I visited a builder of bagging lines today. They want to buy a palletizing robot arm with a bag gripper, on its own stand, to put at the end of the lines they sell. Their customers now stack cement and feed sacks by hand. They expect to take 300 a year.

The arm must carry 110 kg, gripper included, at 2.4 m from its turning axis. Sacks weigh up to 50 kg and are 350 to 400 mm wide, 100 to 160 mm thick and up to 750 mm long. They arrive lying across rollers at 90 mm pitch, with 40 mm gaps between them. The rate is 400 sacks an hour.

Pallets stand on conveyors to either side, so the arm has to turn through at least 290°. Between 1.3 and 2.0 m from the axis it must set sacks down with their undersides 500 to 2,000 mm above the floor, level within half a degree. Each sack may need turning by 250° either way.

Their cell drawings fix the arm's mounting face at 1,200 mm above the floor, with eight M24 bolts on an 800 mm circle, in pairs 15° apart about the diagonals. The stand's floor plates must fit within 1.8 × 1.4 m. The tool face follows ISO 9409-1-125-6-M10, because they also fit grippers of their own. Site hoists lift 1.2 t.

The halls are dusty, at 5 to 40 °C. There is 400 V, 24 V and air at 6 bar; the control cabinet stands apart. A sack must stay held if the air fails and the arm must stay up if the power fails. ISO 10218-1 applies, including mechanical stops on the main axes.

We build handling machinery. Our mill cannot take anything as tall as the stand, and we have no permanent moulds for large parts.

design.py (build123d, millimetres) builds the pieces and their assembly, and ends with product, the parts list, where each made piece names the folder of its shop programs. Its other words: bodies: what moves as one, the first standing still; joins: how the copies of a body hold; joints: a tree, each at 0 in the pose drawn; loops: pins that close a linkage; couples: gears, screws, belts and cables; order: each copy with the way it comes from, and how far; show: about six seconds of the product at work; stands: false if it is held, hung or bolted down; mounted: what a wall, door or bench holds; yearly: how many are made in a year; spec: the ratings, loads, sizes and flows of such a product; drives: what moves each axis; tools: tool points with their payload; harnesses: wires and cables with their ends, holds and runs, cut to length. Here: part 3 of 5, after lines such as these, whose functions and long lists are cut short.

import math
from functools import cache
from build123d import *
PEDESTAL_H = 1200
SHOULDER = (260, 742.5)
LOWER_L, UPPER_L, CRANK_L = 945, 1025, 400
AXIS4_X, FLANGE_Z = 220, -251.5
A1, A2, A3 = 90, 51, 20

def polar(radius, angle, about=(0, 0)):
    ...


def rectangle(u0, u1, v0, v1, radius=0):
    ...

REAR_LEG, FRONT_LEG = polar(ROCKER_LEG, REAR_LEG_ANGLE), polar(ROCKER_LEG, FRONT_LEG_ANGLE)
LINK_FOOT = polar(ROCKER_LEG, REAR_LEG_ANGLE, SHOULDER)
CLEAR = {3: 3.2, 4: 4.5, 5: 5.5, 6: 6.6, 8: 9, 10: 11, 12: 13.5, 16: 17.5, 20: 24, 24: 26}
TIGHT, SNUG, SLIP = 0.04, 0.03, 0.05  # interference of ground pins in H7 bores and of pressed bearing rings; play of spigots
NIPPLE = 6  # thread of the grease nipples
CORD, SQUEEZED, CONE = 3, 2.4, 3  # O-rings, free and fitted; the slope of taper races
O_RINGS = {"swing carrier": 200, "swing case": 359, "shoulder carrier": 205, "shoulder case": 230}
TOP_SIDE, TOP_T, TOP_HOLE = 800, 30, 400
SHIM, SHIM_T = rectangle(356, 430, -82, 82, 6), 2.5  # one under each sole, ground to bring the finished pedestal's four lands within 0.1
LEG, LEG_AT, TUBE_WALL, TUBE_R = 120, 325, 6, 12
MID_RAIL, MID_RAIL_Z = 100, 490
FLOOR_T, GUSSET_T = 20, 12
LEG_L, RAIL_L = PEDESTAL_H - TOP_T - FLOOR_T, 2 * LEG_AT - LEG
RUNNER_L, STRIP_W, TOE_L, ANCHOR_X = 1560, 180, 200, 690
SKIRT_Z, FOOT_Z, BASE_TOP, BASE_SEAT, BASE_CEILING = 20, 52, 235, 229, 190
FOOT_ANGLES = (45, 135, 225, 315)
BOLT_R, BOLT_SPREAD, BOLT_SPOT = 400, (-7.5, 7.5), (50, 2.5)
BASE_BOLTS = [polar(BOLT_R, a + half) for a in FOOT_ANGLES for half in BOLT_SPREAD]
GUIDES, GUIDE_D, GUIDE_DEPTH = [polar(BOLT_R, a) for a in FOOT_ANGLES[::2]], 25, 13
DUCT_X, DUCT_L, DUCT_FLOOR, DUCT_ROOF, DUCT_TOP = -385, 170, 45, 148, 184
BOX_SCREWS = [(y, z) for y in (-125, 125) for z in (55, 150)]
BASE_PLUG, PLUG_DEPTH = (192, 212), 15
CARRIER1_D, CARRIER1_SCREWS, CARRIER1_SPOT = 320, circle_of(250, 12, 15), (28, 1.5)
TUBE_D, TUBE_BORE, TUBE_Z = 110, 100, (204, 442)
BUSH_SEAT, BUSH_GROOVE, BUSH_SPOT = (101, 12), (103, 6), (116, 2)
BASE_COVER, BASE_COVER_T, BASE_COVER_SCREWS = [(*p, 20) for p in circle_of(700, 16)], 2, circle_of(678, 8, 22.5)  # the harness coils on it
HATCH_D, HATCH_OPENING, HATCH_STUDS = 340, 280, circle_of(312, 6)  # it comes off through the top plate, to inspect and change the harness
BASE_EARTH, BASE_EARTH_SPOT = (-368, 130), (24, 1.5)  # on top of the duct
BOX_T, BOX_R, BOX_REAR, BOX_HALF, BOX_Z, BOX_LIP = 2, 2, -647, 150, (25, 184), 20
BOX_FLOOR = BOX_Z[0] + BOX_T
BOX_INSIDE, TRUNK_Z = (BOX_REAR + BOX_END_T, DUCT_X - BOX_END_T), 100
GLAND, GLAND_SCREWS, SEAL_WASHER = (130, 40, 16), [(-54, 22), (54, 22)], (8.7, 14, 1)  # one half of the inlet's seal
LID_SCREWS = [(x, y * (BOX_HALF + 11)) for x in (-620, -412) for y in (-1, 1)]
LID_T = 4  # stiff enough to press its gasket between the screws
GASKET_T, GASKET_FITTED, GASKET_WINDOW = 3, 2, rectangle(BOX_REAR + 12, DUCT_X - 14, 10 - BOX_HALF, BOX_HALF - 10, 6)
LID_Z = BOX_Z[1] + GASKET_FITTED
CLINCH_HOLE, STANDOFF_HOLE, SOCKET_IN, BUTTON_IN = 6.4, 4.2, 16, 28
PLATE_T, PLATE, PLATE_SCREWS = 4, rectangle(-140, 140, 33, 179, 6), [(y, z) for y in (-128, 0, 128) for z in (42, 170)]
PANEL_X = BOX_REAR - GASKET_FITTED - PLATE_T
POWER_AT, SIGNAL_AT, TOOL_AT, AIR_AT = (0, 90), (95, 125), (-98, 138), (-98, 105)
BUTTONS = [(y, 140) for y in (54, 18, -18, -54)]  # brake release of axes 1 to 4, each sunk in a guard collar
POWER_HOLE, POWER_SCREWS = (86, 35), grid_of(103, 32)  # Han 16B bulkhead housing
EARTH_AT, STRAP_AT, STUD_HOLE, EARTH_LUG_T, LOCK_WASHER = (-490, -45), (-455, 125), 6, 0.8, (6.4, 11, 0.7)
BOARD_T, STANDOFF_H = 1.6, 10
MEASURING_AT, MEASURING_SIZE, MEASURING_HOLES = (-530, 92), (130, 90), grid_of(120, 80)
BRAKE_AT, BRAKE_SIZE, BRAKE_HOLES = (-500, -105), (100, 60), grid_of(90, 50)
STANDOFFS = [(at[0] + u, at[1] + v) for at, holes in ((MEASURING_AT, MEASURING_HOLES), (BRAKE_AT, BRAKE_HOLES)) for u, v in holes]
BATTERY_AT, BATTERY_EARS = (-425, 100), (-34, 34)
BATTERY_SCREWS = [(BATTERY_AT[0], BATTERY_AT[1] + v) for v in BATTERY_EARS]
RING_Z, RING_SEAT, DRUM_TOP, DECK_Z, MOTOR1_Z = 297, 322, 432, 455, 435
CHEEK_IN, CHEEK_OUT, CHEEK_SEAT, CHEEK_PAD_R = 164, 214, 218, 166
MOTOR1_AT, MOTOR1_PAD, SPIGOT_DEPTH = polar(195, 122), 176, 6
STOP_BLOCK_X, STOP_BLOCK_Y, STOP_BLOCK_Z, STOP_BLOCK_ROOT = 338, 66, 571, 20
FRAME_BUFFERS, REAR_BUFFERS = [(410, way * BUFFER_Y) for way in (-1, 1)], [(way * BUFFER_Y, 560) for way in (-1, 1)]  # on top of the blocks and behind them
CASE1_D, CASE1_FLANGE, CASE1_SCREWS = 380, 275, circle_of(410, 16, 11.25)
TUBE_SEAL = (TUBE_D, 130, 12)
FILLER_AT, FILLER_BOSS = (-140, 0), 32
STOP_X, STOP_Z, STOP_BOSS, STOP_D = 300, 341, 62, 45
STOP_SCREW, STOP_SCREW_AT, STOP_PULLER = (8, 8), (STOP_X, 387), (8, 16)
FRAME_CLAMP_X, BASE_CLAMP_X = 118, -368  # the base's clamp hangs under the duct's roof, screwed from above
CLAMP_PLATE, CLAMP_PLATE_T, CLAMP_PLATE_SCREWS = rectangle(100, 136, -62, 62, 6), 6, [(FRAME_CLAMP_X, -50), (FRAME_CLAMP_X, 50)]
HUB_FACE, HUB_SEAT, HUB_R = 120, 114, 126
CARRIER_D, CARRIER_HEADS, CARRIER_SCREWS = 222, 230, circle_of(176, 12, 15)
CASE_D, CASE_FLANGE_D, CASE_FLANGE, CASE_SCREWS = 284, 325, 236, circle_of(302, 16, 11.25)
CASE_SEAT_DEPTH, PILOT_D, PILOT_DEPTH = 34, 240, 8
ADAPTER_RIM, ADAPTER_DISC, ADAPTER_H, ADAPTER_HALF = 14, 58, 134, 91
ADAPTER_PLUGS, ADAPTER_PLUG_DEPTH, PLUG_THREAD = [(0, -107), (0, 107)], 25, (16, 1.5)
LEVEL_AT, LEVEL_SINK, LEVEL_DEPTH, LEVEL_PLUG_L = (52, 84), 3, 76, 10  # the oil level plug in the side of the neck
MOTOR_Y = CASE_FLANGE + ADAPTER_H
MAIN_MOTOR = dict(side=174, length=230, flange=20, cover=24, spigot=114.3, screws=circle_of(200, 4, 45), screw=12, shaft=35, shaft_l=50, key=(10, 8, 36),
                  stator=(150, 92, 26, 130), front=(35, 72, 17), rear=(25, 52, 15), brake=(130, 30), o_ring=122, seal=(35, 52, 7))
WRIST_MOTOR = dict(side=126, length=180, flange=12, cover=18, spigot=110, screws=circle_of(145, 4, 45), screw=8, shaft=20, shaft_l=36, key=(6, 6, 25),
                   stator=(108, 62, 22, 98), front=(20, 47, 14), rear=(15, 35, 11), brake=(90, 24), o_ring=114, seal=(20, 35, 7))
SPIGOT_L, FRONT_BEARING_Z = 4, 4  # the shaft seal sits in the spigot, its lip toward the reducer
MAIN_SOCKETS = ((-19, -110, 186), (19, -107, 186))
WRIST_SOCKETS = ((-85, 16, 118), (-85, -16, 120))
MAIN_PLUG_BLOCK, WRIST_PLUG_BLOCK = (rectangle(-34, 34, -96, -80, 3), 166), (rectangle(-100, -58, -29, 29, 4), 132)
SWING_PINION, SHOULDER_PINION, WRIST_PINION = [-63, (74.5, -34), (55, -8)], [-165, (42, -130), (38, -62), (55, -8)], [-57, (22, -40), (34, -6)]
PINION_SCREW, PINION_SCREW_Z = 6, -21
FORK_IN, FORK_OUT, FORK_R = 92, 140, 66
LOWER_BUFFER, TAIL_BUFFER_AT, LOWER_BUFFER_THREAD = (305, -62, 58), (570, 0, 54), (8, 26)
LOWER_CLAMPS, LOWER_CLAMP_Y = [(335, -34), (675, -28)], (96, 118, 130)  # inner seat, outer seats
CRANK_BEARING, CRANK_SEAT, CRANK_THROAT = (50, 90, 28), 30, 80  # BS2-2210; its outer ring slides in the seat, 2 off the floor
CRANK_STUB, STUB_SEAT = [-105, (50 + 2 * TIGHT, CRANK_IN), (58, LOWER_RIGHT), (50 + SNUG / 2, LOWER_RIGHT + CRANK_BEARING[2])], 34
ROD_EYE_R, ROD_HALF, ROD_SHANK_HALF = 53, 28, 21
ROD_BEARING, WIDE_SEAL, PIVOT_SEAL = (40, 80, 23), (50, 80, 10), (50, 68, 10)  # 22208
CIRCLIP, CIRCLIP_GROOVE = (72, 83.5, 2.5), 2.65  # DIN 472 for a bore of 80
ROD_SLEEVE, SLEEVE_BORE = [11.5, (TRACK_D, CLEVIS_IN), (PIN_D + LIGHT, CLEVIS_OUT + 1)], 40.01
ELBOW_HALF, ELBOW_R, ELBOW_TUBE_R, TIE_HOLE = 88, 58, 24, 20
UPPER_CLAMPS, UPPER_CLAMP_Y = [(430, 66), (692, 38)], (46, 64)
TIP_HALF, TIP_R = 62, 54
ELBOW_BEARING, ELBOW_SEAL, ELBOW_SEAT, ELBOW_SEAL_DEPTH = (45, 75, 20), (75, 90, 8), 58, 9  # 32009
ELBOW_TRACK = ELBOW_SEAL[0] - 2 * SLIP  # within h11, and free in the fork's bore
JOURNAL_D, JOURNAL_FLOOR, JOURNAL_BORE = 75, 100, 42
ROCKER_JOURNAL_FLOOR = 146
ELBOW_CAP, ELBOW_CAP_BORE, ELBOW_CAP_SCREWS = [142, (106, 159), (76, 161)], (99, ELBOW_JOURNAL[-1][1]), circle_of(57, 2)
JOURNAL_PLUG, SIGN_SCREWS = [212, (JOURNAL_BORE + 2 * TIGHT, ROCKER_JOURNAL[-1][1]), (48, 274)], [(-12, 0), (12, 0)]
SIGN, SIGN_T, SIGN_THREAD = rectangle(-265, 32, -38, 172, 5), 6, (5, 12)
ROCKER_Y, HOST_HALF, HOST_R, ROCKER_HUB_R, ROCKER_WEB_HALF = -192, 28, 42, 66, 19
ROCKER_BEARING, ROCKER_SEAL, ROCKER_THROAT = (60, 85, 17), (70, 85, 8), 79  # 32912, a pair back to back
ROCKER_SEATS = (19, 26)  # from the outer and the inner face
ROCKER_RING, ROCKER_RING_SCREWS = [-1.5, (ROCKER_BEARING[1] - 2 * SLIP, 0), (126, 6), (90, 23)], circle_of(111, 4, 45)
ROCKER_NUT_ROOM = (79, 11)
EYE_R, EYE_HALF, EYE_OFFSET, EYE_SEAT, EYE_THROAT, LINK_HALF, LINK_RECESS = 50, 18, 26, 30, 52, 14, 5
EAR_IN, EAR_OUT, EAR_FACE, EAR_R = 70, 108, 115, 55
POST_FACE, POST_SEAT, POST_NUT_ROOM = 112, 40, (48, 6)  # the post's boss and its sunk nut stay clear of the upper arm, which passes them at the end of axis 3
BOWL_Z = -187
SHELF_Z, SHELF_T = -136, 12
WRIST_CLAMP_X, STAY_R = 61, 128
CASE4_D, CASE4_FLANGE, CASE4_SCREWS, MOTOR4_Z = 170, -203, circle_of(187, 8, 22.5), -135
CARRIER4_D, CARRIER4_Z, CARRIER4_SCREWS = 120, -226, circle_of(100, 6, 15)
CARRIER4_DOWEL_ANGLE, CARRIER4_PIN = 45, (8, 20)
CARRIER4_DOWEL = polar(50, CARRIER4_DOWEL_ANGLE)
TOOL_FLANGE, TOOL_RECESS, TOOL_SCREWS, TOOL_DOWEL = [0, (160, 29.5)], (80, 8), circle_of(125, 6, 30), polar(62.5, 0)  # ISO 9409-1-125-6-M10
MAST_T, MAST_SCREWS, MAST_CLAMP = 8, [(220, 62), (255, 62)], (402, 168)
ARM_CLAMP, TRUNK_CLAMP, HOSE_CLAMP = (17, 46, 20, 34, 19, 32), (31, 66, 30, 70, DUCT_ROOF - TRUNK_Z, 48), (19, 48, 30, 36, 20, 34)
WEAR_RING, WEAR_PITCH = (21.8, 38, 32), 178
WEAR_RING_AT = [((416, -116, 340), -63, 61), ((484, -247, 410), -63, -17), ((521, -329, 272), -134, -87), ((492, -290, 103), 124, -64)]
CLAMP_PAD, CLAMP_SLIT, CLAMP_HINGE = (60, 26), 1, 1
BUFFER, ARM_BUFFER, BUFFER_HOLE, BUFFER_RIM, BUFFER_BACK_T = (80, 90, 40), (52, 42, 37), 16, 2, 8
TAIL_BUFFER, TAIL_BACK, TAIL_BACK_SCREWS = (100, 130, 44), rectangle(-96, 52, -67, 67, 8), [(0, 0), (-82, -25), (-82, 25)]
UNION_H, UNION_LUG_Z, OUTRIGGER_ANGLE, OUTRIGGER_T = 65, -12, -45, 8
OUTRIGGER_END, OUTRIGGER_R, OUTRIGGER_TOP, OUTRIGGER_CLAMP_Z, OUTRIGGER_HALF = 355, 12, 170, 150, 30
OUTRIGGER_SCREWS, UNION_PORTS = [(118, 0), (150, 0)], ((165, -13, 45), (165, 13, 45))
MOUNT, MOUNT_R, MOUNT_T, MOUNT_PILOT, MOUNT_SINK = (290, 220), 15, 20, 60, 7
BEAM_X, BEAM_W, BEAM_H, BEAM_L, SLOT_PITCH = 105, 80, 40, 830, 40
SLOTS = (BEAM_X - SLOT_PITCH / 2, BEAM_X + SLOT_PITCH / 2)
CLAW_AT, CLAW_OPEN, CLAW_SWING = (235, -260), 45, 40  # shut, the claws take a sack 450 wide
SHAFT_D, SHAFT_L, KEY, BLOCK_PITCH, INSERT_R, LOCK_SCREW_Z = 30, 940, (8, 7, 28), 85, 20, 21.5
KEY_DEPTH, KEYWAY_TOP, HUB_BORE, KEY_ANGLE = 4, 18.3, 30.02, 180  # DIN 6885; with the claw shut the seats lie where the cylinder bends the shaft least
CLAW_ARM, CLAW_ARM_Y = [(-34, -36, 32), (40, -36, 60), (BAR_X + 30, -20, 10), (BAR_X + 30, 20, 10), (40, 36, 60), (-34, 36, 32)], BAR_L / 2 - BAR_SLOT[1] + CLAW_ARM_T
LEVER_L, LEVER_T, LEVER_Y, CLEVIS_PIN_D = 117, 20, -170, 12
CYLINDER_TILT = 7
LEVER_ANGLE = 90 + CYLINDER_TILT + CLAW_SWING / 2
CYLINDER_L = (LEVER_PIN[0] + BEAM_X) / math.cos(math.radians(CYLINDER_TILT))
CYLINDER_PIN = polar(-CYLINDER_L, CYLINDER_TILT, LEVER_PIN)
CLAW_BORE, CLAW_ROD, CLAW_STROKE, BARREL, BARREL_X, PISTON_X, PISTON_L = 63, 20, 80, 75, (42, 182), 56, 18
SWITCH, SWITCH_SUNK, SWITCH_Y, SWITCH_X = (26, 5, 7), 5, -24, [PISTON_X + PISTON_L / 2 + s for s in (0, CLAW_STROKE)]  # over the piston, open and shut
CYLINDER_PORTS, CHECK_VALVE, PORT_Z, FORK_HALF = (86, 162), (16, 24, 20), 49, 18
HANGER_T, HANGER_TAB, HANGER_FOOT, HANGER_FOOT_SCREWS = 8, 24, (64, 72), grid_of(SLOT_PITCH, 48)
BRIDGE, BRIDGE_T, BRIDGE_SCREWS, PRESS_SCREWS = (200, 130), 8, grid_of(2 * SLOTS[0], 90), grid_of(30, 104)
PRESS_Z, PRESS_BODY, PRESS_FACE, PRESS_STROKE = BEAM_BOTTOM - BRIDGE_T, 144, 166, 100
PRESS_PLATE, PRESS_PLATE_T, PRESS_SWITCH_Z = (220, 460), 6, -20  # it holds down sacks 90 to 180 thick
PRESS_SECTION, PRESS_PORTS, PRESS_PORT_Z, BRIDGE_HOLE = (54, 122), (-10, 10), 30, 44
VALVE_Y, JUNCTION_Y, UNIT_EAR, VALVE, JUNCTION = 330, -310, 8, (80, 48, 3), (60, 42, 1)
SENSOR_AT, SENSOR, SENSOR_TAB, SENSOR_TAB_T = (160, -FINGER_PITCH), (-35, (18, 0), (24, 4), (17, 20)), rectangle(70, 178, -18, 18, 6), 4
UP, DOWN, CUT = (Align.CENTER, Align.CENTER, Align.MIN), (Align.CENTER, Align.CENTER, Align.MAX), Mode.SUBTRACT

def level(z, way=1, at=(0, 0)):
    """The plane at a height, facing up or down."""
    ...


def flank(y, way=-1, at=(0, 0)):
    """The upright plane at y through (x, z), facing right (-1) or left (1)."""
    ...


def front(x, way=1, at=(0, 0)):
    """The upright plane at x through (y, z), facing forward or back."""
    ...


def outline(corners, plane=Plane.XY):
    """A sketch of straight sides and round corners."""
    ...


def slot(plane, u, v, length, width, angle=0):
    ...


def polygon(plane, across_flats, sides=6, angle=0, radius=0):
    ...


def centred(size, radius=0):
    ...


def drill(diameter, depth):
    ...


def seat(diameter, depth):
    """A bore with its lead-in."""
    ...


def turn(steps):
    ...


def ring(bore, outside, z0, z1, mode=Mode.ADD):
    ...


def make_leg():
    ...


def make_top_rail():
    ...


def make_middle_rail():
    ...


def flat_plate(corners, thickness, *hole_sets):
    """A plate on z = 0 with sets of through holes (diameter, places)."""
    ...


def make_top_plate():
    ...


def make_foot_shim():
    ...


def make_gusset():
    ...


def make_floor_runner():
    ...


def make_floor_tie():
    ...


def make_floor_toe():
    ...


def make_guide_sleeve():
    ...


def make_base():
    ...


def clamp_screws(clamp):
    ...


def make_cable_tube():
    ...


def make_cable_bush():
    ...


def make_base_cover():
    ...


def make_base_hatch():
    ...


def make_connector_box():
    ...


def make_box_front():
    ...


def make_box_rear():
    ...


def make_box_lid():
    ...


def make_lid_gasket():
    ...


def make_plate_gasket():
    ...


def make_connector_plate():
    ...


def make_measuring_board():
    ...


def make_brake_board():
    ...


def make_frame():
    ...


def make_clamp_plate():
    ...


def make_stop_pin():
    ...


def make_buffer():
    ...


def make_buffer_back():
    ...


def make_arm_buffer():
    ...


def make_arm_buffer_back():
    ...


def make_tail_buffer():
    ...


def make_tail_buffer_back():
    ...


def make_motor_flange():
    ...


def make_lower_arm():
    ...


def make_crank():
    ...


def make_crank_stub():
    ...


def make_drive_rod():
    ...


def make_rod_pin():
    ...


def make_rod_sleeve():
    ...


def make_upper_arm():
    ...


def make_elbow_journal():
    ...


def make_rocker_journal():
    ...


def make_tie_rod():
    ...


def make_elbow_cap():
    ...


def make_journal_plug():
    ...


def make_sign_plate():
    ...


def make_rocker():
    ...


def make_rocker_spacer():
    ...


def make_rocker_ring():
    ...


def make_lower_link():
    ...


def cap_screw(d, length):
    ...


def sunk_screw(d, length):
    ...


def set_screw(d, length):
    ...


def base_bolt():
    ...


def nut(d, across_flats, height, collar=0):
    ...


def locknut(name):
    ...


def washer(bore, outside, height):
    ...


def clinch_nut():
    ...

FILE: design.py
def clinch_stud():
    with BuildPart() as stud:
        Cylinder(STUD_HOLE / 2, 12, align=UP)
    return stud.part


@cache
def plain_pin(*steps):
    with BuildPart() as pin:
        turn(steps)
    return pin.part


@cache
def e_clip():
    with BuildPart() as clip:
        ring(9, 18.5, 0, 1.1)
        Box(10, 7.6, 1.1, align=(Align.MIN, Align.CENTER, Align.MIN), mode=CUT)
    return clip.part


def circlip():
    with BuildPart() as clip:
        ring(*CIRCLIP[:2], 0, CIRCLIP[2])
        Box(CIRCLIP[1], 16, CIRCLIP[2], align=(Align.MIN, Align.CENTER, Align.MIN), mode=CUT)
    return clip.part


@cache
def parallel_key(width, height, length):
    with BuildPart() as key:
        extrude(slot(level(0), 0, 0, length, width, 90), height)
    return key.part


@cache
def oil_plug():
    with BuildPart() as plug:
        turn([-12, (PLUG_THREAD[0], 0), (24, 6)])
        extrude(polygon(level(6), 8), -6, mode=CUT)
    return plug.part


def level_plug():
    with BuildPart() as plug:
        turn([-LEVEL_PLUG_L, (PLUG_THREAD[0], 0)])
        extrude(polygon(level(0), 8), -5, mode=CUT)
    return plug.part


def grease_nipple():
    with BuildPart() as nipple:
        turn([-5, (NIPPLE, 4), (4.5, 7), (6.5, 11)])
        extrude(polygon(level(0), 7), 3)
    return nipple.part


@cache
def o_ring(bore):
    with BuildPart() as seal:
        Torus((bore + CORD) / 2, CORD / 2)
    return seal.part


def o_ring_groove(bore, z, way):
    """The groove of a face seal whose mating face lies at z."""
    ring(bore - 1, bore + 2 * CORD + 1, *sorted((z, z + way * SQUEEZED)), CUT)


@cache
def lip_seal(bore, outside, width):
    r, big = bore / 2, outside / 2
    with BuildPart() as seal:
        revolve(outline([(big, 0), (big, width), (r + 1, width), (r, 2), (r + 2, 1), (r + 3, width - 2), (big - 2, width - 2), (big - 2, 0)], Plane.XZ), Axis.Z)
    return seal.part


def grease_seal(bore, outside, width):
    """A pivot's seal, without garter spring and with its lip outward, so that air and spent grease get out"""
    return Pos(0, 0, width) * Rot(180, 0, 0) * lip_seal(bore, outside, width)


def raceway(bore, outside, width, cone, play=0):
    """(r, z) along an inner ring's track: a taper, or a groove between two shoulders."""
    r = (bore + 0.32 * (outside - bore)) / 2 + play
    groove = [] if cone else [(r, 0.2 * width + play), (r - 1.5, 0.3 * width + play), (r - 1.5, 0.7 * width - play), (r, 0.8 * width - play)]
    return [(r - cone, 1), *groove, (r, width - 1)]


@cache
def inner_ring(bore, outside, width, cone=0):
    track = raceway(bore, outside, width, cone)
    with BuildPart() as piece:
        revolve(outline([(bore / 2, 0), (track[0][0], 0), *track, (track[-1][0], width), (bore / 2, width)], Plane.XZ), Axis.Z)
    return piece.part


@cache
def outer_ring(bore, outside, width, cone=0):
    land = (outside - 0.32 * (outside - bore)) / 2
    band = [(land, width), (land, width - 1), *raceway(bore, outside, width, cone, 0.03)[::-1], (land, 1), (land, 0)]
    with BuildPart() as piece:
        revolve(outline([(outside / 2, 0), (outside / 2, width), *band], Plane.XZ), Axis.Z)
    return piece.part


@cache
def cable_clamp(size):
    bore, width, length, height, centre, _ = size
    with BuildPart() as clamp:
        extrude(outline([(-width / 2, 0), (width / 2, 0), (width / 2, height, 8), (-width / 2, height, 8)], front(0)), length / 2, both=True)
        with Locations(front(0, 1, (0, centre))):
            Hole(bore / 2)
        with Locations((0, CLAMP_HINGE, centre)):
            Box(length, width, CLAMP_SLIT, mode=CUT)
        with Locations(*[level(0, -1, (0, v)) for v in clamp_screws(size)]):
            drill(CLEAR[6], centre)
            drill(6, height)
    return clamp.part


@cache
def slot_nut():
    with BuildPart() as piece:
        extrude(outline([(-9.5, -4.5), (9.5, -4.5), (9.5, -7.2), (5, -11.7), (-5, -11.7), (-9.5, -7.2)], flank(0)), 10, both=True)
        Hole(8 / 2)
    return piece.part


# ---- Bought: servo motors and reducers; their insides
def servo_motor(m, plug_block, sockets):
    """Housing, cover, stator, rotor, two bearings, shaft seal, brake and resolver."""
    (stator_d, gap_d, z0, z1), end = m["stator"], m["length"] - m["cover"]
    rear_z = z1 + 6
    brake_z = rear_z + m["rear"][2]
    resolver_z = brake_z + m["brake"][1]
    with BuildPart() as housing:
        extrude(outline(centred((m["side"],) * 2, 20)), m["flange"])
        extrude(polygon(level(0), m["side"], 8, 22.5, 8), end)
        Cylinder((m["spigot"] - SLIP) / 2, SPIGOT_L, align=DOWN)
        extrude(outline(plug_block[0], level(plug_block[1])), end - plug_block[1])
        for plane, diameter in sockets:
            with Locations(plane):
                Cylinder(diameter / 2, 18, align=DOWN)
        with Locations(level(m["flange"] + 35)), PolarLocations(m["side"] / 2, 4, 45):
            Cylinder(7, end, align=UP, mode=CUT)
        with Locations(level(m["flange"])), Locations(*m["screws"]):
            drill(CLEAR[m["screw"]], m["flange"])
        rooms = [(m["seal"][1], -SPIGOT_L, FRONT_BEARING_Z), (m["front"][1], FRONT_BEARING_Z, z0 - 4), (stator_d, z0 - 4, rear_z),
                 (m["rear"][1], rear_z, brake_z), (m["brake"][0] + 4, brake_z, end)]
        revolve(outline([(0, -SPIGOT_L), *[(d / 2, z) for d, *span in rooms for z in span], (0, end)], Plane.XZ), Axis.Z, mode=CUT)
        o_ring_groove(m["o_ring"], 0, 1)
    with BuildPart() as cover:
        extrude(polygon(level(end), m["side"], 8, 22.5, 8), m["cover"])
        fillet(cover.faces().sort_by(Axis.Z)[-1].edges(), 5)
        chamfer(cover.faces().sort_by(Axis.Z)[0].edges(), 1)
        with Locations(level(end, -1)):
            drill(m["brake"][0] + 4, m["cover"] - 4)
        with Locations(level(m["length"])), PolarLocations(m["side"] / 2 - 10, 4):
            drill(9, 4)
        with Locations(level(m["length"] - 4)), PolarLocations(m["side"] / 2 - 10, 4):
            add(cap_screw(4, 8))
    with BuildPart() as rotor:
        turn([-m["shaft_l"], (m["shaft"], z0), (gap_d - 2, z1), (m["rear"][0], resolver_z + 18)])
        extrude(slot(key_seat(m), 0, 0, m["key"][2], m["key"][0], 90), m["key"][1], mode=CUT)
    rings = {"stator": (gap_d, stator_d, z0, z1), "front bearing": (m["shaft"] + 0.06, m["front"][1], FRONT_BEARING_Z, FRONT_BEARING_Z + m["front"][2]),
             "rear bearing": (m["rear"][0] + 0.06, m["rear"][1], rear_z, brake_z), "brake": (m["rear"][0] + 1, m["brake"][0], brake_z, resolver_z),
             "resolver": (m["rear"][0] + 1, 52, resolver_z, resolver_z + 18)}
    parts = {"housing": housing.part, "cover": cover.part, "rotor": rotor.part, "shaft seal": Pos(0, 0, -SPIGOT_L) * lip_seal(*m["seal"])}
    for name, sizes in rings.items():
        with BuildPart() as piece:
            ring(*sizes)
        parts[name] = piece.part
    return parts


def key_seat(m):
    return front(m["shaft"] / 2 - 0.6 * m["key"][1], 1, (0, m["key"][2] / 2 + 2 - m["shaft_l"]))


def pinion_screw(radius):
    return front(-radius, -1, (0, PINION_SCREW_Z))


def input_gear(m, steps):
    top = steps[-1][1]
    with BuildPart() as gear:
        turn(steps)
        with Locations(level(top)):
            seat(m["shaft"], top + m["shaft_l"])
            Box(m["shaft"] / 2 + 0.4 * m["key"][1] + 0.3, m["key"][0], top + m["shaft_l"], align=(Align.MIN, Align.CENTER, Align.MAX), mode=CUT)
        with Locations(pinion_screw(steps[-1][0] / 2)):
            drill(PINION_SCREW, steps[-1][0] / 2)
    return gear.part


def swing_reducer():
    """Case, carrier and centre gear of the hollow reducer of axis 1."""
    with BuildPart() as case:
        turn([240, (384, CASE1_FLANGE), (436, RING_Z), (CASE1_D - SLIP, RING_SEAT - 0.2)])
        Hole(340.1 / 2)
        with Locations(level(RING_Z)), PolarLocations(262, len(CASE1_SCREWS)):
            drill(100, RING_Z - CASE1_FLANGE)
        with Locations(level(RING_Z)), Locations(*CASE1_SCREWS):
            drill(CLEAR[12], RING_Z - CASE1_FLANGE)
        o_ring_groove(O_RINGS["swing case"], RING_SEAT, -1)
    with BuildPart() as carrier:
        turn([BASE_SEAT, (CARRIER1_D - SLIP, 240), (340, 330)])
        Hole(138 / 2)
        with Locations(level(BASE_SEAT, -1)), Locations(*CARRIER1_SCREWS):
            drill(16, 38)
        o_ring_groove(O_RINGS["swing carrier"], BASE_SEAT, 1)
    with BuildPart() as gear:
        turn([245, (137.9, 374), (315, 399)])
        Hole(118 / 2)
    return case.part, carrier.part, gear.part


def shoulder_reducer():
    with BuildPart() as case:
        turn([135, (CASE_D - SLIP, CHEEK_SEAT), (CASE_FLANGE_D, CASE_FLANGE), (PILOT_D - SLIP, CASE_FLANGE + PILOT_DEPTH - 0.2)])
        Hole((CARRIER_D + SLIP) / 2)
        with Locations(level(CASE_FLANGE)), Locations(*CASE_SCREWS):
            drill(CLEAR[12], CASE_FLANGE - CHEEK_SEAT)
        o_ring_groove(O_RINGS["shoulder case"], CASE_FLANGE + PILOT_DEPTH, -1)
    with BuildPart() as carrier:
        turn([HUB_SEAT, (CARRIER_D - SLIP, CARRIER_HEADS + 17)])
        with Locations(level(CARRIER_HEADS + 17)):
            drill(43, 47)
            with Locations(*CARRIER_SCREWS):
                CounterBoreHole(CLEAR[16] / 2, 13, 17)
        o_ring_groove(O_RINGS["shoulder carrier"], HUB_SEAT, 1)
    return case.part, carrier.part


def wrist_reducer():
    with BuildPart() as case:
        turn([-219, (168, CASE4_FLANGE), (204, BOWL_Z), (CASE4_D - SLIP, -168)])
        extrude(outline(centred((WRIST_MOTOR["side"],) * 2, 20), level(MOTOR4_Z)), -34)
        with Locations(level(-219, -1)):
            drill(CARRIER4_D + SLIP, 54)
        with Locations(level(BOWL_Z)), Locations(*CASE4_SCREWS):
            drill(CLEAR[8], BOWL_Z - CASE4_FLANGE)
        with Locations(level(MOTOR4_Z)):
            CounterBoreHole(30, WRIST_MOTOR["spigot"] / 2, 5)
            with Locations(*WRIST_MOTOR["screws"]):
                drill(8, 18)
    with BuildPart() as carrier:
        turn([CARRIER4_Z, (CARRIER4_D - SLIP, -166)])
        with Locations(level(-166)):
            CounterBoreHole(23 / 2, 18, 11, 30)
        with Locations(*[level(CARRIER4_Z, -1, at) for at in CARRIER4_SCREWS]):
            drill(8, 18)
        with Locations(level(CARRIER4_Z, -1, CARRIER4_DOWEL)):
            drill(CARRIER4_PIN[0], CARRIER4_PIN[1] / 2)
    return case.part, carrier.part


# ---- Bought: sockets, battery, rotary union and pneumatics
def power_socket():
    with BuildPart() as socket:
        add(flat_plate(centred((113, 43), 4), 4, (CLEAR[4], POWER_SCREWS)))
        extrude(outline(centred((93, 43), 4)), 28)
        Box(POWER_HOLE[0] - 1, POWER_HOLE[1] - 1, SOCKET_IN, align=DOWN)
        extrude(outline(centred((85, 35), 2), level(28)), -14, mode=CUT)
    return socket.part


def round_socket(thread):
    with BuildPart() as socket:
        turn([-SOCKET_IN, (thread, 0), (thread + 7, 4), (thread - 3, 22)])
        with Locations(level(22)):
            drill(thread - 8, 12)
    return socket.part


def release_button():
    with BuildPart() as button:
        turn([-BUTTON_IN, (14, -SOCKET_IN), (16, 0), (28, 14)])
        with Locations(level(14)):
            seat(22, 10)
        turn([0, (16, 8)])
    return button.part


def gland_half():
    with BuildPart() as half:
        add(flat_plate([(-GLAND[0] / 2, 0), (GLAND[0] / 2, 0), (GLAND[0] / 2, GLAND[1], 10), (-GLAND[0] / 2, GLAND[1], 10)], GLAND[2], (CLEAR[5], GLAND_SCREWS)))
        Hole(TRUNK_CLAMP[0] / 2)
    return half.part


def battery_pack():
    with BuildPart() as pack:
        add(flat_plate(centred((22, 82), 4), 3, (CLEAR[5], [(0, v) for v in BATTERY_EARS])))
        extrude(outline(centred((34, 54), 5)), 20)
    return pack.part


def rotary_union():
    with BuildPart() as stator:
        ring(150.1, 180, -42, -3)
        extrude(outline(rectangle(85, 165, -OUTRIGGER_HALF, OUTRIGGER_HALF), level(UNION_LUG_Z)), 9)
        extrude(outline(rectangle(108, 165, -OUTRIGGER_HALF, OUTRIGGER_HALF, 4), level(UNION_LUG_Z)), 70)
        with Locations(level(UNION_LUG_Z, -1)), Locations(*OUTRIGGER_SCREWS):
            drill(8, 20)
    with BuildPart() as rotor:
        turn([-UNION_H - 5, (MOUNT_PILOT - SLIP, -UNION_H), (150, 0), (TOOL_RECESS[0] - SLIP, 6)])
        with Locations(*TOOL_SCREWS):
            drill(CLEAR[10], UNION_H)
        with Locations(TOOL_DOWEL):
            drill(10 + SLIP, 12)
    return stator.part, rotor.part


def flange_bearing():
    with BuildPart() as housing:
        add(flat_plate([(-68, 0, 13), (0, -41, 34), (68, 0, 13), (0, 41, 34)], 10, (CLEAR[10], [(-BLOCK_PITCH / 2, 0), (BLOCK_PITCH / 2, 0)])))
        turn([0, (66, 19)])
        Hole(INSERT_R + 0.03)
    with BuildPart() as insert:
        ring(SHAFT_D, 2 * INSERT_R, 0, 26)
        with Locations(front(INSERT_R, 1, (0, LOCK_SCREW_Z))):
            drill(5, INSERT_R)
    return housing.part, insert.part


def claw_cylinder():
    """Barrel with rear clevis, switch groove and a piloted check valve on each port, and rod with piston and fork: x from the rear pin."""
    rear, nose = BARREL_X
    with BuildPart() as tube:
        extrude(outline(centred((BARREL, BARREL), 8), front(rear)), nose - rear)
        extrude(outline([(-13, -13, 12), (rear, -20), (rear, 20), (-13, 13, 12)], flank(0)), FORK_HALF, both=True)
        Box(2 * rear - 2, HANGER_T + 0.4, 50, mode=CUT)
        with Locations(flank(0)):
            Hole(CLEVIS_PIN_D / 2)
        with Locations(*[(x, 0, BARREL / 2) for x in CYLINDER_PORTS]):
            Box(*CHECK_VALVE, align=UP)
        with Locations(front(PISTON_X, -1)):
            drill(CLAW_BORE, PISTON_L + CLAW_STROKE)
        with Locations(front(nose)):
            drill(CLAW_ROD + 0.06, 30)
        with Locations(((rear + nose) / 2, SWITCH_Y, BARREL / 2)):
            Box(nose - rear, SWITCH[1], SWITCH_SUNK, align=DOWN, mode=CUT)
    with BuildPart() as rod:
        with Locations(front(PISTON_X)):
            Cylinder((CLAW_BORE - 0.1) / 2, PISTON_L, align=UP)
            Cylinder(CLAW_ROD / 2, CYLINDER_L - PISTON_X - 40, align=UP)
        extrude(outline([(CYLINDER_L - 48, -12), (CYLINDER_L + 14, -12, 8), (CYLINDER_L + 14, 12, 8), (CYLINDER_L - 48, 12)], flank(0)), FORK_HALF, both=True)
        with Locations(flank(0, -1, (CYLINDER_L, 0))):
            Box(64, 30, LEVER_T + 0.4, mode=CUT)
            Hole(CLEVIS_PIN_D / 2)
    return tube.part, rod.part


def press_cylinder():
    """Body and slide of the guided cylinder: z down from the bridge."""
    with BuildPart() as body:
        extrude(outline(centred(PRESS_SECTION, 4)), -PRESS_BODY)
        with Locations(*[(x, 0) for x in PRESS_PORTS]):
            Box(12, 16, PRESS_PORT_Z + 6, align=UP)
        with Locations(*PRESS_SCREWS):
            drill(8, 14)
        with Locations(level(-12)):
            drill(40, 16 + PRESS_STROKE)
        with Locations(level(-PRESS_BODY, -1)), GridLocations(0, 38, 1, 3):
            drill(16.06, PRESS_BODY - 16)
        with Locations((0, (SWITCH_SUNK - PRESS_SECTION[1]) / 2)):
            Box(SWITCH[1], SWITCH_SUNK, PRESS_BODY, align=DOWN, mode=CUT)
    with BuildPart() as slide:
        extrude(outline(centred((48, 120), 4), level(-PRESS_FACE)), 14)
        with Locations(level(-PRESS_FACE)), GridLocations(0, 38, 1, 3):
            Cylinder(8, PRESS_FACE - 18, align=UP)
        with Locations(level(-12)):
            Cylinder(39.9 / 2, 16, align=DOWN)
        with Locations(level(-PRESS_FACE, -1)), Locations(*PRESS_SCREWS):
            drill(8, 14)
    return body.part, slide.part


def beam_unit(width, height, stations):
    """A valve block or junction box that lies across both beams, with its ports between them."""
    with BuildPart() as unit:
        add(flat_plate(centred((2 * SLOTS[0] + 24, width), 6), UNIT_EAR, (CLEAR[8], [(-SLOTS[0], 0), (SLOTS[0], 0)])))
        extrude(outline(centred((124, width), 2)), -34)
        with GridLocations(140 / stations, 0, stations, 1):
            Box(140 / stations - 2, width, height, align=UP)
    return unit.part


def wear_ring():
    bore, outside, length = WEAR_RING
    with BuildPart() as guard:
        revolve(outline([(-length / 2, bore / 2), (length / 2, bore / 2), (length / 2, outside / 2, 6), (-length / 2, outside / 2, 6)]), Axis.X)
    return guard.part


def cylinder_switch():
    with BuildPart() as switch:
        Box(*SWITCH, align=UP)
    return switch.part


# ---- Places
def at_xz(point, y=0):
    return Pos(point[0], y, point[1])


def places(parent, plane, points=((0, 0),)):
    return [parent * plane.location * Pos(*p) for p in points]


ELBOW_AT = polar(LOWER_L, 90 - A2, SHOULDER)
ROBOT = Pos(0, 0, PEDESTAL_H)
BASE = ROBOT * Rot(0, 0, -A1)
LEAN, DROOP = Rot(0, A2 - 90, 0), Rot(0, A3, 0)
LOWER, CRANK, UPPER = ROBOT * at_xz(SHOULDER) * LEAN, ROBOT * at_xz(SHOULDER) * DROOP, ROBOT * at_xz(ELBOW_AT) * DROOP
ELBOW, LEVELLER = LOWER * Pos(LOWER_L, 0, 0), ROBOT * at_xz(ELBOW_AT, ROCKER_Y)
DRIVE_ROD = ROBOT * at_xz(polar(-CRANK_L, -A3, SHOULDER)) * LEAN
WRIST = ROBOT * at_xz(polar(UPPER_L, -A3, ELBOW_AT))
AXIS4 = WRIST * Pos(AXIS4_X, 0, 0)
TOOL = AXIS4 * Pos(0, 0, FLANGE_Z)
UNION = TOOL * Rot(0, 0, OUTRIGGER_ANGLE)
RIGHT, LEFT, FLIP = flank(0, -1).location, flank(0, 1).location, Rot(180, 0, 0)
QUARTERS, HALVES = [Rot(0, 0, 90 * k) for k in range(4)], [Rot(0, 0, 0), Rot(0, 0, 180)]
DRIVES = [ROBOT * at_xz(SHOULDER) * side for side in (LEFT, RIGHT)]
MOTORS = [ROBOT * Pos(*MOTOR1_AT, MOTOR1_Z) * Rot(0, 0, 90), *[p * Pos(0, 0, MOTOR_Y) for p in DRIVES]]
MOTOR4 = AXIS4 * Pos(0, 0, MOTOR4_Z)
OIL_PLUGS = [*places(BASE, front(BASE_PLUG[0], 1, (0, BASE_PLUG[1]))), *[q for p in DRIVES for q in places(p, level(CASE_FLANGE + ADAPTER_DISC), ADAPTER_PLUGS)], ROBOT * Pos(*FILLER_AT, DRUM_TOP)]
ROD_PIVOTS = [DRIVE_ROD * Pos(x, 0, 0) * LEFT for x in (0, LOWER_L)]
ELBOW_SIDES, WRIST_SIDES = [ELBOW * LEFT, ELBOW * RIGHT], [WRIST * LEFT, WRIST * RIGHT]
LINK_PIVOTS = [ROBOT * at_xz(LINK_FOOT, ROCKER_Y - HOST_HALF) * RIGHT, LEVELLER * at_xz(REAR_LEG, -HOST_HALF) * RIGHT,
               LEVELLER * at_xz(FRONT_LEG, HOST_HALF) * LEFT, WRIST * at_xz(FRONT_LEG, -POST_FACE) * RIGHT]
LINK_COVERS = [p * Pos(0, 0, EYE_OFFSET + EYE_HALF) * Rot(0, 0, a) for p, a in zip(LINK_PIVOTS, (90 - A2, 90 - A2, A3, -A3))]
ROCKER_FACE = LEVELLER * Pos(0, -HOST_HALF, 0) * RIGHT
SIGN_FACE = ELBOW * RIGHT * Pos(0, 0, JOURNAL_PLUG[-1][1])
PANEL = [BASE * front(PANEL_X, -1, at).location for at in (POWER_AT, SIGNAL_AT, TOOL_AT, AIR_AT, *BUTTONS)]
GLANDS = [BASE * front(BOX_INSIDE[1], -1, (0, TRUNK_Z)).location * half for half in HALVES]
EARTHS = [BASE * Pos(*EARTH_AT, BOX_FLOOR), BASE * Pos(*STRAP_AT, BOX_Z[0]) * FLIP, BASE * Pos(*BASE_EARTH, DUCT_TOP - BASE_EARTH_SPOT[1])]
ROCKER_CUPS = [LEVELLER * side * Pos(0, 0, HOST_HALF - depth) for side, depth in zip((RIGHT, LEFT), ROCKER_SEATS)]

NIPPLES = [*[DRIVE_ROD * Pos(x, 0, ROD_EYE_R) for x in (0, LOWER_L)], UPPER * front(UPPER_L + TIP_R).location, UPPER * FLIP * Pos(0, 0, ELBOW_TUBE_R), LEVELLER * FLIP * Pos(0, 0, ROCKER_HUB_R + 2)]
BUFFERS = places(ROBOT, level(STOP_BLOCK_Z), FRAME_BUFFERS) + [ROBOT * Pos(STOP_BLOCK_X, *at) * Rot(0, -90, 0) for at in REAR_BUFFERS] + [LOWER * Pos(at) for at in (LOWER_BUFFER, TAIL_BUFFER_AT)]
TRUNK_CLAMPS = [BASE * Pos(BASE_CLAMP_X, 0, DUCT_ROOF) * FLIP, ROBOT * Pos(FRAME_CLAMP_X, 0, DECK_Z + CLAMP_PLATE_T)]
ARM_CLAMPS = [*places(LOWER, flank(LOWER_CLAMP_Y[0]), LOWER_CLAMPS), *places(UPPER, flank(UPPER_CLAMP_Y[0]), UPPER_CLAMPS), WRIST * Pos(WRIST_CLAMP_X, 0, SHELF_Z)]
WEAR_RINGS = [WRIST * Pos(at) * Rot(0, 0, heading) * Rot(0, -rise, 0) for at, heading, rise in WEAR_RING_AT]
HOSE_CLAMPS = [WRIST * at_xz(MAST_CLAMP, -EAR_OUT) * LEFT * Rot(0, 0, 90), UNION * front(OUTRIGGER_END, -1, (0, OUTRIGGER_CLAMP_Z)).location * Rot(0, 0, 90)]
CLAWS = [TOOL * half * at_xz(CLAW_AT) * Rot(0, CLAW_OPEN, 0) for half in HALVES]
CLAW_SHAFTS = [p * Rot(0, 90 - KEY_ANGLE, 0) for p in CLAWS]
CLAW_ARMS = [p * Pos(0, way * CLAW_ARM_Y, 0) * Rot(way * 90, 0, 0) for p in CLAWS for way in (-1, 1)]
LEVERS = [TOOL * half * at_xz(CLAW_AT, LEVER_Y + LEVER_T / 2) * RIGHT * Rot(0, 0, LEVER_ANGLE) for half in HALVES]
HANGERS = [TOOL * half * at_xz(CYLINDER_PIN, LEVER_Y) for half in HALVES]
CYLINDERS = [p * Rot(0, -CYLINDER_TILT, 0) for p in HANGERS]
SWITCHES = [p * Pos(x, SWITCH_Y, BARREL / 2 - SWITCH_SUNK) for p in CYLINDERS for x in SWITCH_X]
CLEVISES = [p * Pos(x, 0, 0) * RIGHT for p in CYLINDERS for x in (0, CYLINDER_L)]
BLOCKS = [TOOL * half * flank(way * BEAM_L / 2, -way, CLAW_AT).location for half in HALVES for way in (-1, 1)]
PRESS = TOOL * Pos(0, 0, PRESS_Z)
PRESS_SOLE = PRESS * Pos(0, 0, -PRESS_FACE) * FLIP
PRESS_SWITCH = PRESS * flank(SWITCH_SUNK - PRESS_SECTION[1] / 2, -1, (0, PRESS_SWITCH_Z)).location * Rot(0, 0, 90)
UNIT_SCREWS = [(way * SLOTS[0], y) for y in (VALVE_Y, JUNCTION_Y) for way in (-1, 1)]
HANGER_SCREWS = [(way * (u - BEAM_X), way * (v + LEVER_Y)) for way in (1, -1) for u, v in HANGER_FOOT_SCREWS]
TAB_SCREWS = [(x, SENSOR_AT[1]) for x in SLOTS]


def lift(place, z):
    return place * Pos(0, 0, z)


def under(parent, z, points):
    """Places that face down from the level z."""
    return [parent * Pos(*p, z) * FLIP for p in points]


def behind(clamp_place, clamp, grip):
    """Places of a clamp's two screws, behind a wall."""
    return under(clamp_place, -grip, [(0, v) for v in clamp_screws(clamp)])


def each(where, piece):
    return [place * piece for place in where]


if __name__ == "__main__":
    motor = servo_motor(MAIN_MOTOR, MAIN_PLUG_BLOCK, [(flank(y, -1, (x, z)), d) for (x, y, z), d in zip(MAIN_SOCKETS, (23, 12))])
    motor4 = servo_motor(WRIST_MOTOR, WRIST_PLUG_BLOCK, [(level(z, -1, (x, y)), d) for (x, y, z), d in zip(WRIST_SOCKETS, (17, 12))])
    swing_case, swing_carrier, centre_gear = swing_reducer()
    shoulder_case, shoulder_carrier = shoulder_reducer()
    wrist_case, wrist_carrier = wrist_reducer()
    union_stator, union_rotor = rotary_union()
    block_housing, block_insert = flange_bearing()
    claw_barrel, claw_rod = claw_cylinder()
    press_body, press_slide = press_cylinder()
    assembly = Compound(children=[
        *each([Pos(0, y, 0) for y in (-LEG_AT, LEG_AT)], make_floor_runner()),  # Floor runner
        *each([Pos(x, 0, 0) for x in (-ANCHOR_X, -LEG_AT, LEG_AT, ANCHOR_X)], make_floor_tie()),  # Floor tie
        *each([half * Pos(x, LEG_AT + (STRIP_W + TOE_L) / 2, 0) for half in HALVES for x in (LEG_AT, -LEG_AT)], make_floor_toe()),  # Floor toe
        *each([q * Pos(LEG_AT, LEG_AT, FLOOR_T) * Rot(0, 0, 180) for q in QUARTERS], make_leg()),  # Leg
        *each([q * Pos(-RAIL_L / 2, LEG_AT, MID_RAIL_Z) * Rot(0, 90, 0) for q in QUARTERS], make_middle_rail()),  # Middle rail
        *each([q * Pos(-RAIL_L / 2, LEG_AT, PEDESTAL_H - TOP_T - LEG / 2) * Rot(0, 90, 0) for q in QUARTERS], make_top_rail()),  # Top rail
        *each([q * Pos(LEG_AT, LEG_AT, FLOOR_T) * side * Pos(LEG / 2, GUSSET_T / 2, 0) * RIGHT for q in QUARTERS for side in QUARTERS[:2]], make_gusset()),  # Gusset
        lift(BASE, -TOP_T) * make_top_plate(),  # Top plate-1
        *each(places(BASE, level(-SHIM_T), GUIDES), make_guide_sleeve()),  # Guide sleeve
        *each([lift(BASE, -SHIM_T) * Rot(0, 0, a) for a in FOOT_ANGLES], make_foot_shim()),  # Foot shim
        BASE * make_base(),  # Base-1
        *each(places(BASE, level(FOOT_Z - BOLT_SPOT[1]), BASE_BOLTS), washer(25, 44, 4)),  # Base washer
        *each(places(BASE, level(FOOT_Z - BOLT_SPOT[1] + 4), BASE_BOLTS), base_bolt()),  # Base bolt
        BASE * make_cable_tube(),  # Cable tube-1
        *each([lift(BASE, TUBE_Z[1]), lift(BASE, BASE_CEILING + BUSH_SPOT[1]) * FLIP], make_cable_bush()),  # Cable bush
        lift(BASE, SKIRT_Z - BASE_COVER_T) * make_base_cover(),  # Base cover-1
        *each(under(BASE, SKIRT_Z - BASE_COVER_T, BASE_COVER_SCREWS), cap_screw(6, 12)),  # Base cover screw
        *each(under(BASE, SKIRT_Z, HATCH_STUDS), clinch_stud()),  # Hatch stud
        lift(BASE, SKIRT_Z - 2 * BASE_COVER_T) * make_base_hatch(),  # Base hatch-1
        *each(under(BASE, SKIRT_Z - 2 * BASE_COVER_T, HATCH_STUDS), nut(6, 10, 5.2)),  # Hatch nut
        BASE * make_connector_box(),  # Connector box-1
        BASE * front(BOX_INSIDE[1]).location * make_box_front(),  # Box front-1
        BASE * front(BOX_REAR).location * make_box_rear(),  # Box rear-1
        *each(places(BASE, front(BOX_INSIDE[1], -1), BOX_SCREWS), washer(*SEAL_WASHER)),  # Sealing washer
        *each(places(BASE, front(BOX_INSIDE[1] - SEAL_WASHER[2], -1), BOX_SCREWS), cap_screw(8, 20)),  # Box screw
        *each(GLANDS, gland_half()),  # Gland half
        *each([q for p in GLANDS for q in places(p, level(GLAND[2]), GLAND_SCREWS)], cap_screw(5, 20)),  # Gland screw
        *each(under(BASE, BOX_Z[1] - BOX_T, LID_SCREWS) + under(BASE, BOX_Z[0], BATTERY_SCREWS), clinch_nut()),  # Clinch nut
        *each(places(BASE, level(BOX_Z[0]), STANDOFFS), washer(3, STANDOFF_HOLE, BOX_T + STANDOFF_H)),  # Standoff
        BASE * Pos(*MEASURING_AT, BOX_FLOOR + STANDOFF_H) * make_measuring_board(),  # Measuring board-1
        BASE * Pos(*BRAKE_AT, BOX_FLOOR + STANDOFF_H) * make_brake_board(),  # Brake board-1
        *each(places(BASE, level(BOX_FLOOR + STANDOFF_H + BOARD_T), STANDOFFS), cap_screw(3, 8)),  # Board screw
        BASE * Pos(*BATTERY_AT, BOX_FLOOR) * battery_pack(),  # Battery-1
        *each(places(BASE, level(BOX_FLOOR + 3), BATTERY_SCREWS), cap_screw(5, 8)),  # Battery screw
        *each([lift(p, -BOX_T) for p in EARTHS[:2]], clinch_stud()),  # Earth stud
        *each([lift(p, EARTH_LUG_T) for p in EARTHS], washer(*LOCK_WASHER)),  # Earth washer
        *each([lift(p, EARTH_LUG_T + LOCK_WASHER[2]) for p in EARTHS[:2]], nut(6, 10, 5.2)),  # Earth nut
        lift(EARTHS[2], EARTH_LUG_T + LOCK_WASHER[2]) * cap_screw(6, 10),  # Earth screw-1
        BASE * front(BOX_REAR - GASKET_T).location * make_plate_gasket(),  # Plate gasket-1
        BASE * front(PANEL_X).location * make_connector_plate(),  # Connector plate-1
        *each(places(BASE, front(PANEL_X, -1), PLATE_SCREWS), cap_screw(5, 10)),  # Plate screw
        PANEL[0] * power_socket(),  # Power socket-1
        *each(places(PANEL[0], level(4), POWER_SCREWS), cap_screw(4, 8)),  # Socket screw
        PANEL[1] * round_socket(25),  # Signal socket-1
        PANEL[2] * round_socket(16),  # Tool socket-1
        PANEL[3] * round_socket(16),  # Air inlet-1
        *each(PANEL[4:], release_button()),  # Release button
        lift(PANEL[1], -PLATE_T) * FLIP * nut(25, 30, 4),  # Signal socket nut-1
        *each([lift(p, -PLATE_T) * FLIP for p in PANEL[2:]], nut(16, 19, 4)),  # Panel nut
        lift(BASE, BOX_Z[1]) * make_lid_gasket(),  # Lid gasket-1
        lift(BASE, LID_Z) * make_box_lid(),  # Box lid-1
        *each(places(BASE, level(LID_Z + LID_T), LID_SCREWS), cap_screw(5, 12)),  # Lid screw
        ROBOT * swing_carrier,  # Swing carrier-1
        *each(under(BASE, BASE_CEILING + CARRIER1_SPOT[1], CARRIER1_SCREWS), cap_screw(16, 70)),  # Swing carrier screw
        lift(ROBOT, BASE_SEAT + SQUEEZED / 2) * o_ring(O_RINGS["swing carrier"]),  # Swing carrier O-ring-1
        ROBOT * swing_case,  # Swing case-1
        *each(under(ROBOT, CASE1_FLANGE, CASE1_SCREWS), cap_screw(12, 45)),  # Swing case screw
        lift(ROBOT, RING_SEAT - SQUEEZED / 2) * o_ring(O_RINGS["swing case"]),  # Swing case O-ring-1
        ROBOT * centre_gear,  # Centre gear-1
        MOTORS[0] * input_gear(MAIN_MOTOR, SWING_PINION),  # Swing pinion-1
        ROBOT * make_frame(),  # Frame-1
        lift(ROBOT, DRUM_TOP - TUBE_SEAL[2]) * lip_seal(*TUBE_SEAL),  # Tube seal-1
        ROBOT * Pos(STOP_X, 0, STOP_Z) * make_stop_pin(),  # Stop pin-1
        ROBOT * flank((SLIP - STOP_D) / 2 - STOP_SCREW[1], -1, STOP_SCREW_AT).location * set_screw(*STOP_SCREW),  # Stop set screw-1
        *each(BUFFERS[:4], make_buffer()),  # Buffer
        *each(BUFFERS[:4], make_buffer_back()),  # Buffer back
        BUFFERS[4] * make_arm_buffer(),  # Arm buffer-1
        BUFFERS[4] * make_arm_buffer_back(),  # Arm buffer back-1
        BUFFERS[5] * make_tail_buffer(),  # Tail buffer-1
        BUFFERS[5] * make_tail_buffer_back(),  # Tail buffer back-1
        *each([lift(p, BUFFER_BACK_T) for p in BUFFERS[:5]] + places(BUFFERS[5], level(BUFFER_BACK_T), TAIL_BACK_SCREWS), cap_screw(8, 20)),  # Buffer screw
        lift(ROBOT, DECK_Z) * make_clamp_plate(),  # Clamp plate-1
        *each(places(ROBOT, level(DECK_Z + CLAMP_PLATE_T), CLAMP_PLATE_SCREWS), cap_screw(6, 16)),  # Clamp plate screw
        *each(DRIVES, shoulder_case),  # Shoulder case
        *each([LOWER * LEFT, CRANK * RIGHT], shoulder_carrier),  # Shoulder carrier
        *each([q for p in (LOWER * LEFT, CRANK * RIGHT) for q in places(p, level(CARRIER_HEADS), CARRIER_SCREWS)], cap_screw(16, 140)),  # Hub screw
        *each([lift(p, HUB_SEAT + SQUEEZED / 2) for p in DRIVES], o_ring(O_RINGS["shoulder carrier"])),  # Hub O-ring
        *each([lift(p, CASE_FLANGE + PILOT_DEPTH - SQUEEZED / 2) for p in DRIVES], o_ring(O_RINGS["shoulder case"])),  # Flange O-ring
        *each([lift(p, CASE_FLANGE) for p in DRIVES], make_motor_flange()),  # Motor flange
        *each([q for p in DRIVES for q in places(p, level(CASE_FLANGE + ADAPTER_RIM), CASE_SCREWS)], cap_screw(12, 50)),  # Cheek screw
        *each(OIL_PLUGS, oil_plug()),  # Oil plug
        *each([lift(p, CASE_FLANGE) * front(ADAPTER_HALF - LEVEL_SINK, 1, LEVEL_AT).location for p in DRIVES], level_plug()),  # Level plug
        *each(MOTORS[1:], input_gear(MAIN_MOTOR, SHOULDER_PINION)),  # Shoulder pinion
        *each(MOTORS, motor["housing"]),  # Motor housing
        *each(MOTORS, motor["cover"]),  # Motor cover
        *each(MOTORS, motor["stator"]),  # Motor stator
        *each(MOTORS, motor["rotor"]),  # Motor rotor
        *each(MOTORS, motor["front bearing"]),  # Motor front bearing
        *each(MOTORS, motor["rear bearing"]),  # Motor rear bearing
        *each(MOTORS, motor["brake"]),  # Motor brake
        *each(MOTORS, motor["resolver"]),  # Motor resolver
        *each(MOTORS, motor["shaft seal"]),  # Motor shaft seal
        *each([p * key_seat(MAIN_MOTOR).location for p in MOTORS], parallel_key(*MAIN_MOTOR["key"])),  # Motor key
        *each([lift(p, SQUEEZED / 2) for p in MOTORS], o_ring(MAIN_MOTOR["o_ring"])),  # Motor O-ring
        *each(places(MOTORS[0], level(MAIN_MOTOR["flange"]), MAIN_MOTOR["screws"]), cap_screw(12, 35)),  # Motor screw
        *each([q for p in MOTORS[1:] for q in places(p, level(MAIN_MOTOR["flange"]), MAIN_MOTOR["screws"])], cap_screw(12, 40)),  # Shoulder motor screw
        LOWER * make_lower_arm(),  # Lower arm-1
        CRANK * make_crank(),  # Crank-1
        CRANK * LEFT * make_crank_stub(),  # Crank stub-1
        lift(CRANK * LEFT, CRANK_STUB[2][1]) * inner_ring(*CRANK_BEARING),  # Crank bearing inner-1
        lift(CRANK * LEFT, CRANK_STUB[2][1]) * outer_ring(*CRANK_BEARING),  # Crank bearing outer-1
        DRIVE_ROD * make_drive_rod(),  # Drive rod-1
        *each([lift(p, -ROD_BEARING[2] / 2) for p in ROD_PIVOTS], inner_ring(*ROD_BEARING)),  # Rod bearing inner
        *each([lift(p, -ROD_BEARING[2] / 2) for p in ROD_PIVOTS], outer_ring(*ROD_BEARING)),  # Rod bearing outer
        *each([lift(p * FLIP, ROD_BEARING[2] / 2) for p in ROD_PIVOTS], circlip()),  # Rod circlip
        *each(NIPPLES, grease_nipple()),  # Grease nipple
        *each([lift(p * FLIP, ROD_HALF - 1 - WIDE_SEAL[2]) for p in ROD_PIVOTS], grease_seal(*WIDE_SEAL)),  # Wide rod seal
        *each([lift(p, ROD_HALF - 1 - PIVOT_SEAL[2]) for p in ROD_PIVOTS], grease_seal(*PIVOT_SEAL)),  # Rod seal
        *each(ROD_PIVOTS, make_rod_pin()),  # Rod pin
        *each(ROD_PIVOTS, make_rod_sleeve()),  # Rod sleeve
        *each([lift(p, ROD_SLEEVE[-1][1]) for p in ROD_PIVOTS], locknut("KM7")),  # Rod locknut
        UPPER * make_upper_arm(),  # Upper arm-1
        *each([lift(p, ELBOW_SEAT) for p in ELBOW_SIDES], inner_ring(*ELBOW_BEARING, CONE)),  # Elbow bearing inner
        *each([lift(p, ELBOW_SEAT) for p in ELBOW_SIDES], outer_ring(*ELBOW_BEARING, CONE)),  # Elbow bearing outer
        *each([lift(p, ELBOW_HALF - ELBOW_SEAL_DEPTH) for p in ELBOW_SIDES], grease_seal(ELBOW_TRACK, *ELBOW_SEAL[1:])),  # Elbow seal
        ELBOW * LEFT * make_elbow_journal(),  # Elbow journal-1
        ELBOW * RIGHT * make_rocker_journal(),  # Rocker journal-1
        ELBOW * LEFT * make_tie_rod(),  # Tie rod-1
        *each(map(lift, ELBOW_SIDES, (JOURNAL_FLOOR, ROCKER_JOURNAL_FLOOR)), washer(17, 30, 3)),  # Tie washer
        *each(map(lift, ELBOW_SIDES, (JOURNAL_FLOOR + 3, ROCKER_JOURNAL_FLOOR + 3)), nut(16, 24, 14.8, 4.8)),  # Tie nut
        *each([lift(p, FORK_OUT) for p in ELBOW_SIDES], locknut("KM15")),  # Ring nut
        ELBOW * LEFT * make_elbow_cap(),  # Elbow cap-1
        *each(places(ELBOW * LEFT, level(ELBOW_CAP[-1][1]), ELBOW_CAP_SCREWS), sunk_screw(4, 16)),  # Elbow cap screw
        LEVELLER * make_rocker(),  # Rocker-1
        *each(ROCKER_CUPS, inner_ring(*ROCKER_BEARING, CONE / 2)),  # Rocker bearing inner
        *each(ROCKER_CUPS, outer_ring(*ROCKER_BEARING, CONE / 2)),  # Rocker bearing outer
        ROCKER_CUPS[0] * FLIP * make_rocker_spacer(),  # Rocker spacer-1
        lift(LEVELLER * LEFT, HOST_HALF - ROCKER_SEAL[2]) * grease_seal(*ROCKER_SEAL),  # Rocker seal-1
        lift(ROCKER_FACE, ROCKER_NUT_ROOM[1] + 1) * grease_seal(*PIVOT_SEAL),  # Rocker ring seal-1
        ROCKER_FACE * make_rocker_ring(),  # Rocker ring-1
        *each(places(ROCKER_FACE, level(ROCKER_RING[2][1]), ROCKER_RING_SCREWS), sunk_screw(4, 16)),  # Rocker ring screw
        lift(ROCKER_CUPS[0], ROCKER_BEARING[2]) * locknut("KM11"),  # Rocker locknut-1
        ELBOW * RIGHT * make_journal_plug(),  # Journal plug-1
        SIGN_FACE * make_sign_plate(),  # Sign plate-1
        *each(places(SIGN_FACE, level(SIGN_T), SIGN_SCREWS), cap_screw(5, 16)),  # Sign screw
        ROBOT * at_xz(LINK_FOOT, ROCKER_Y - HOST_HALF - EYE_OFFSET) * LEAN * make_lower_link(),  # Lower link-1
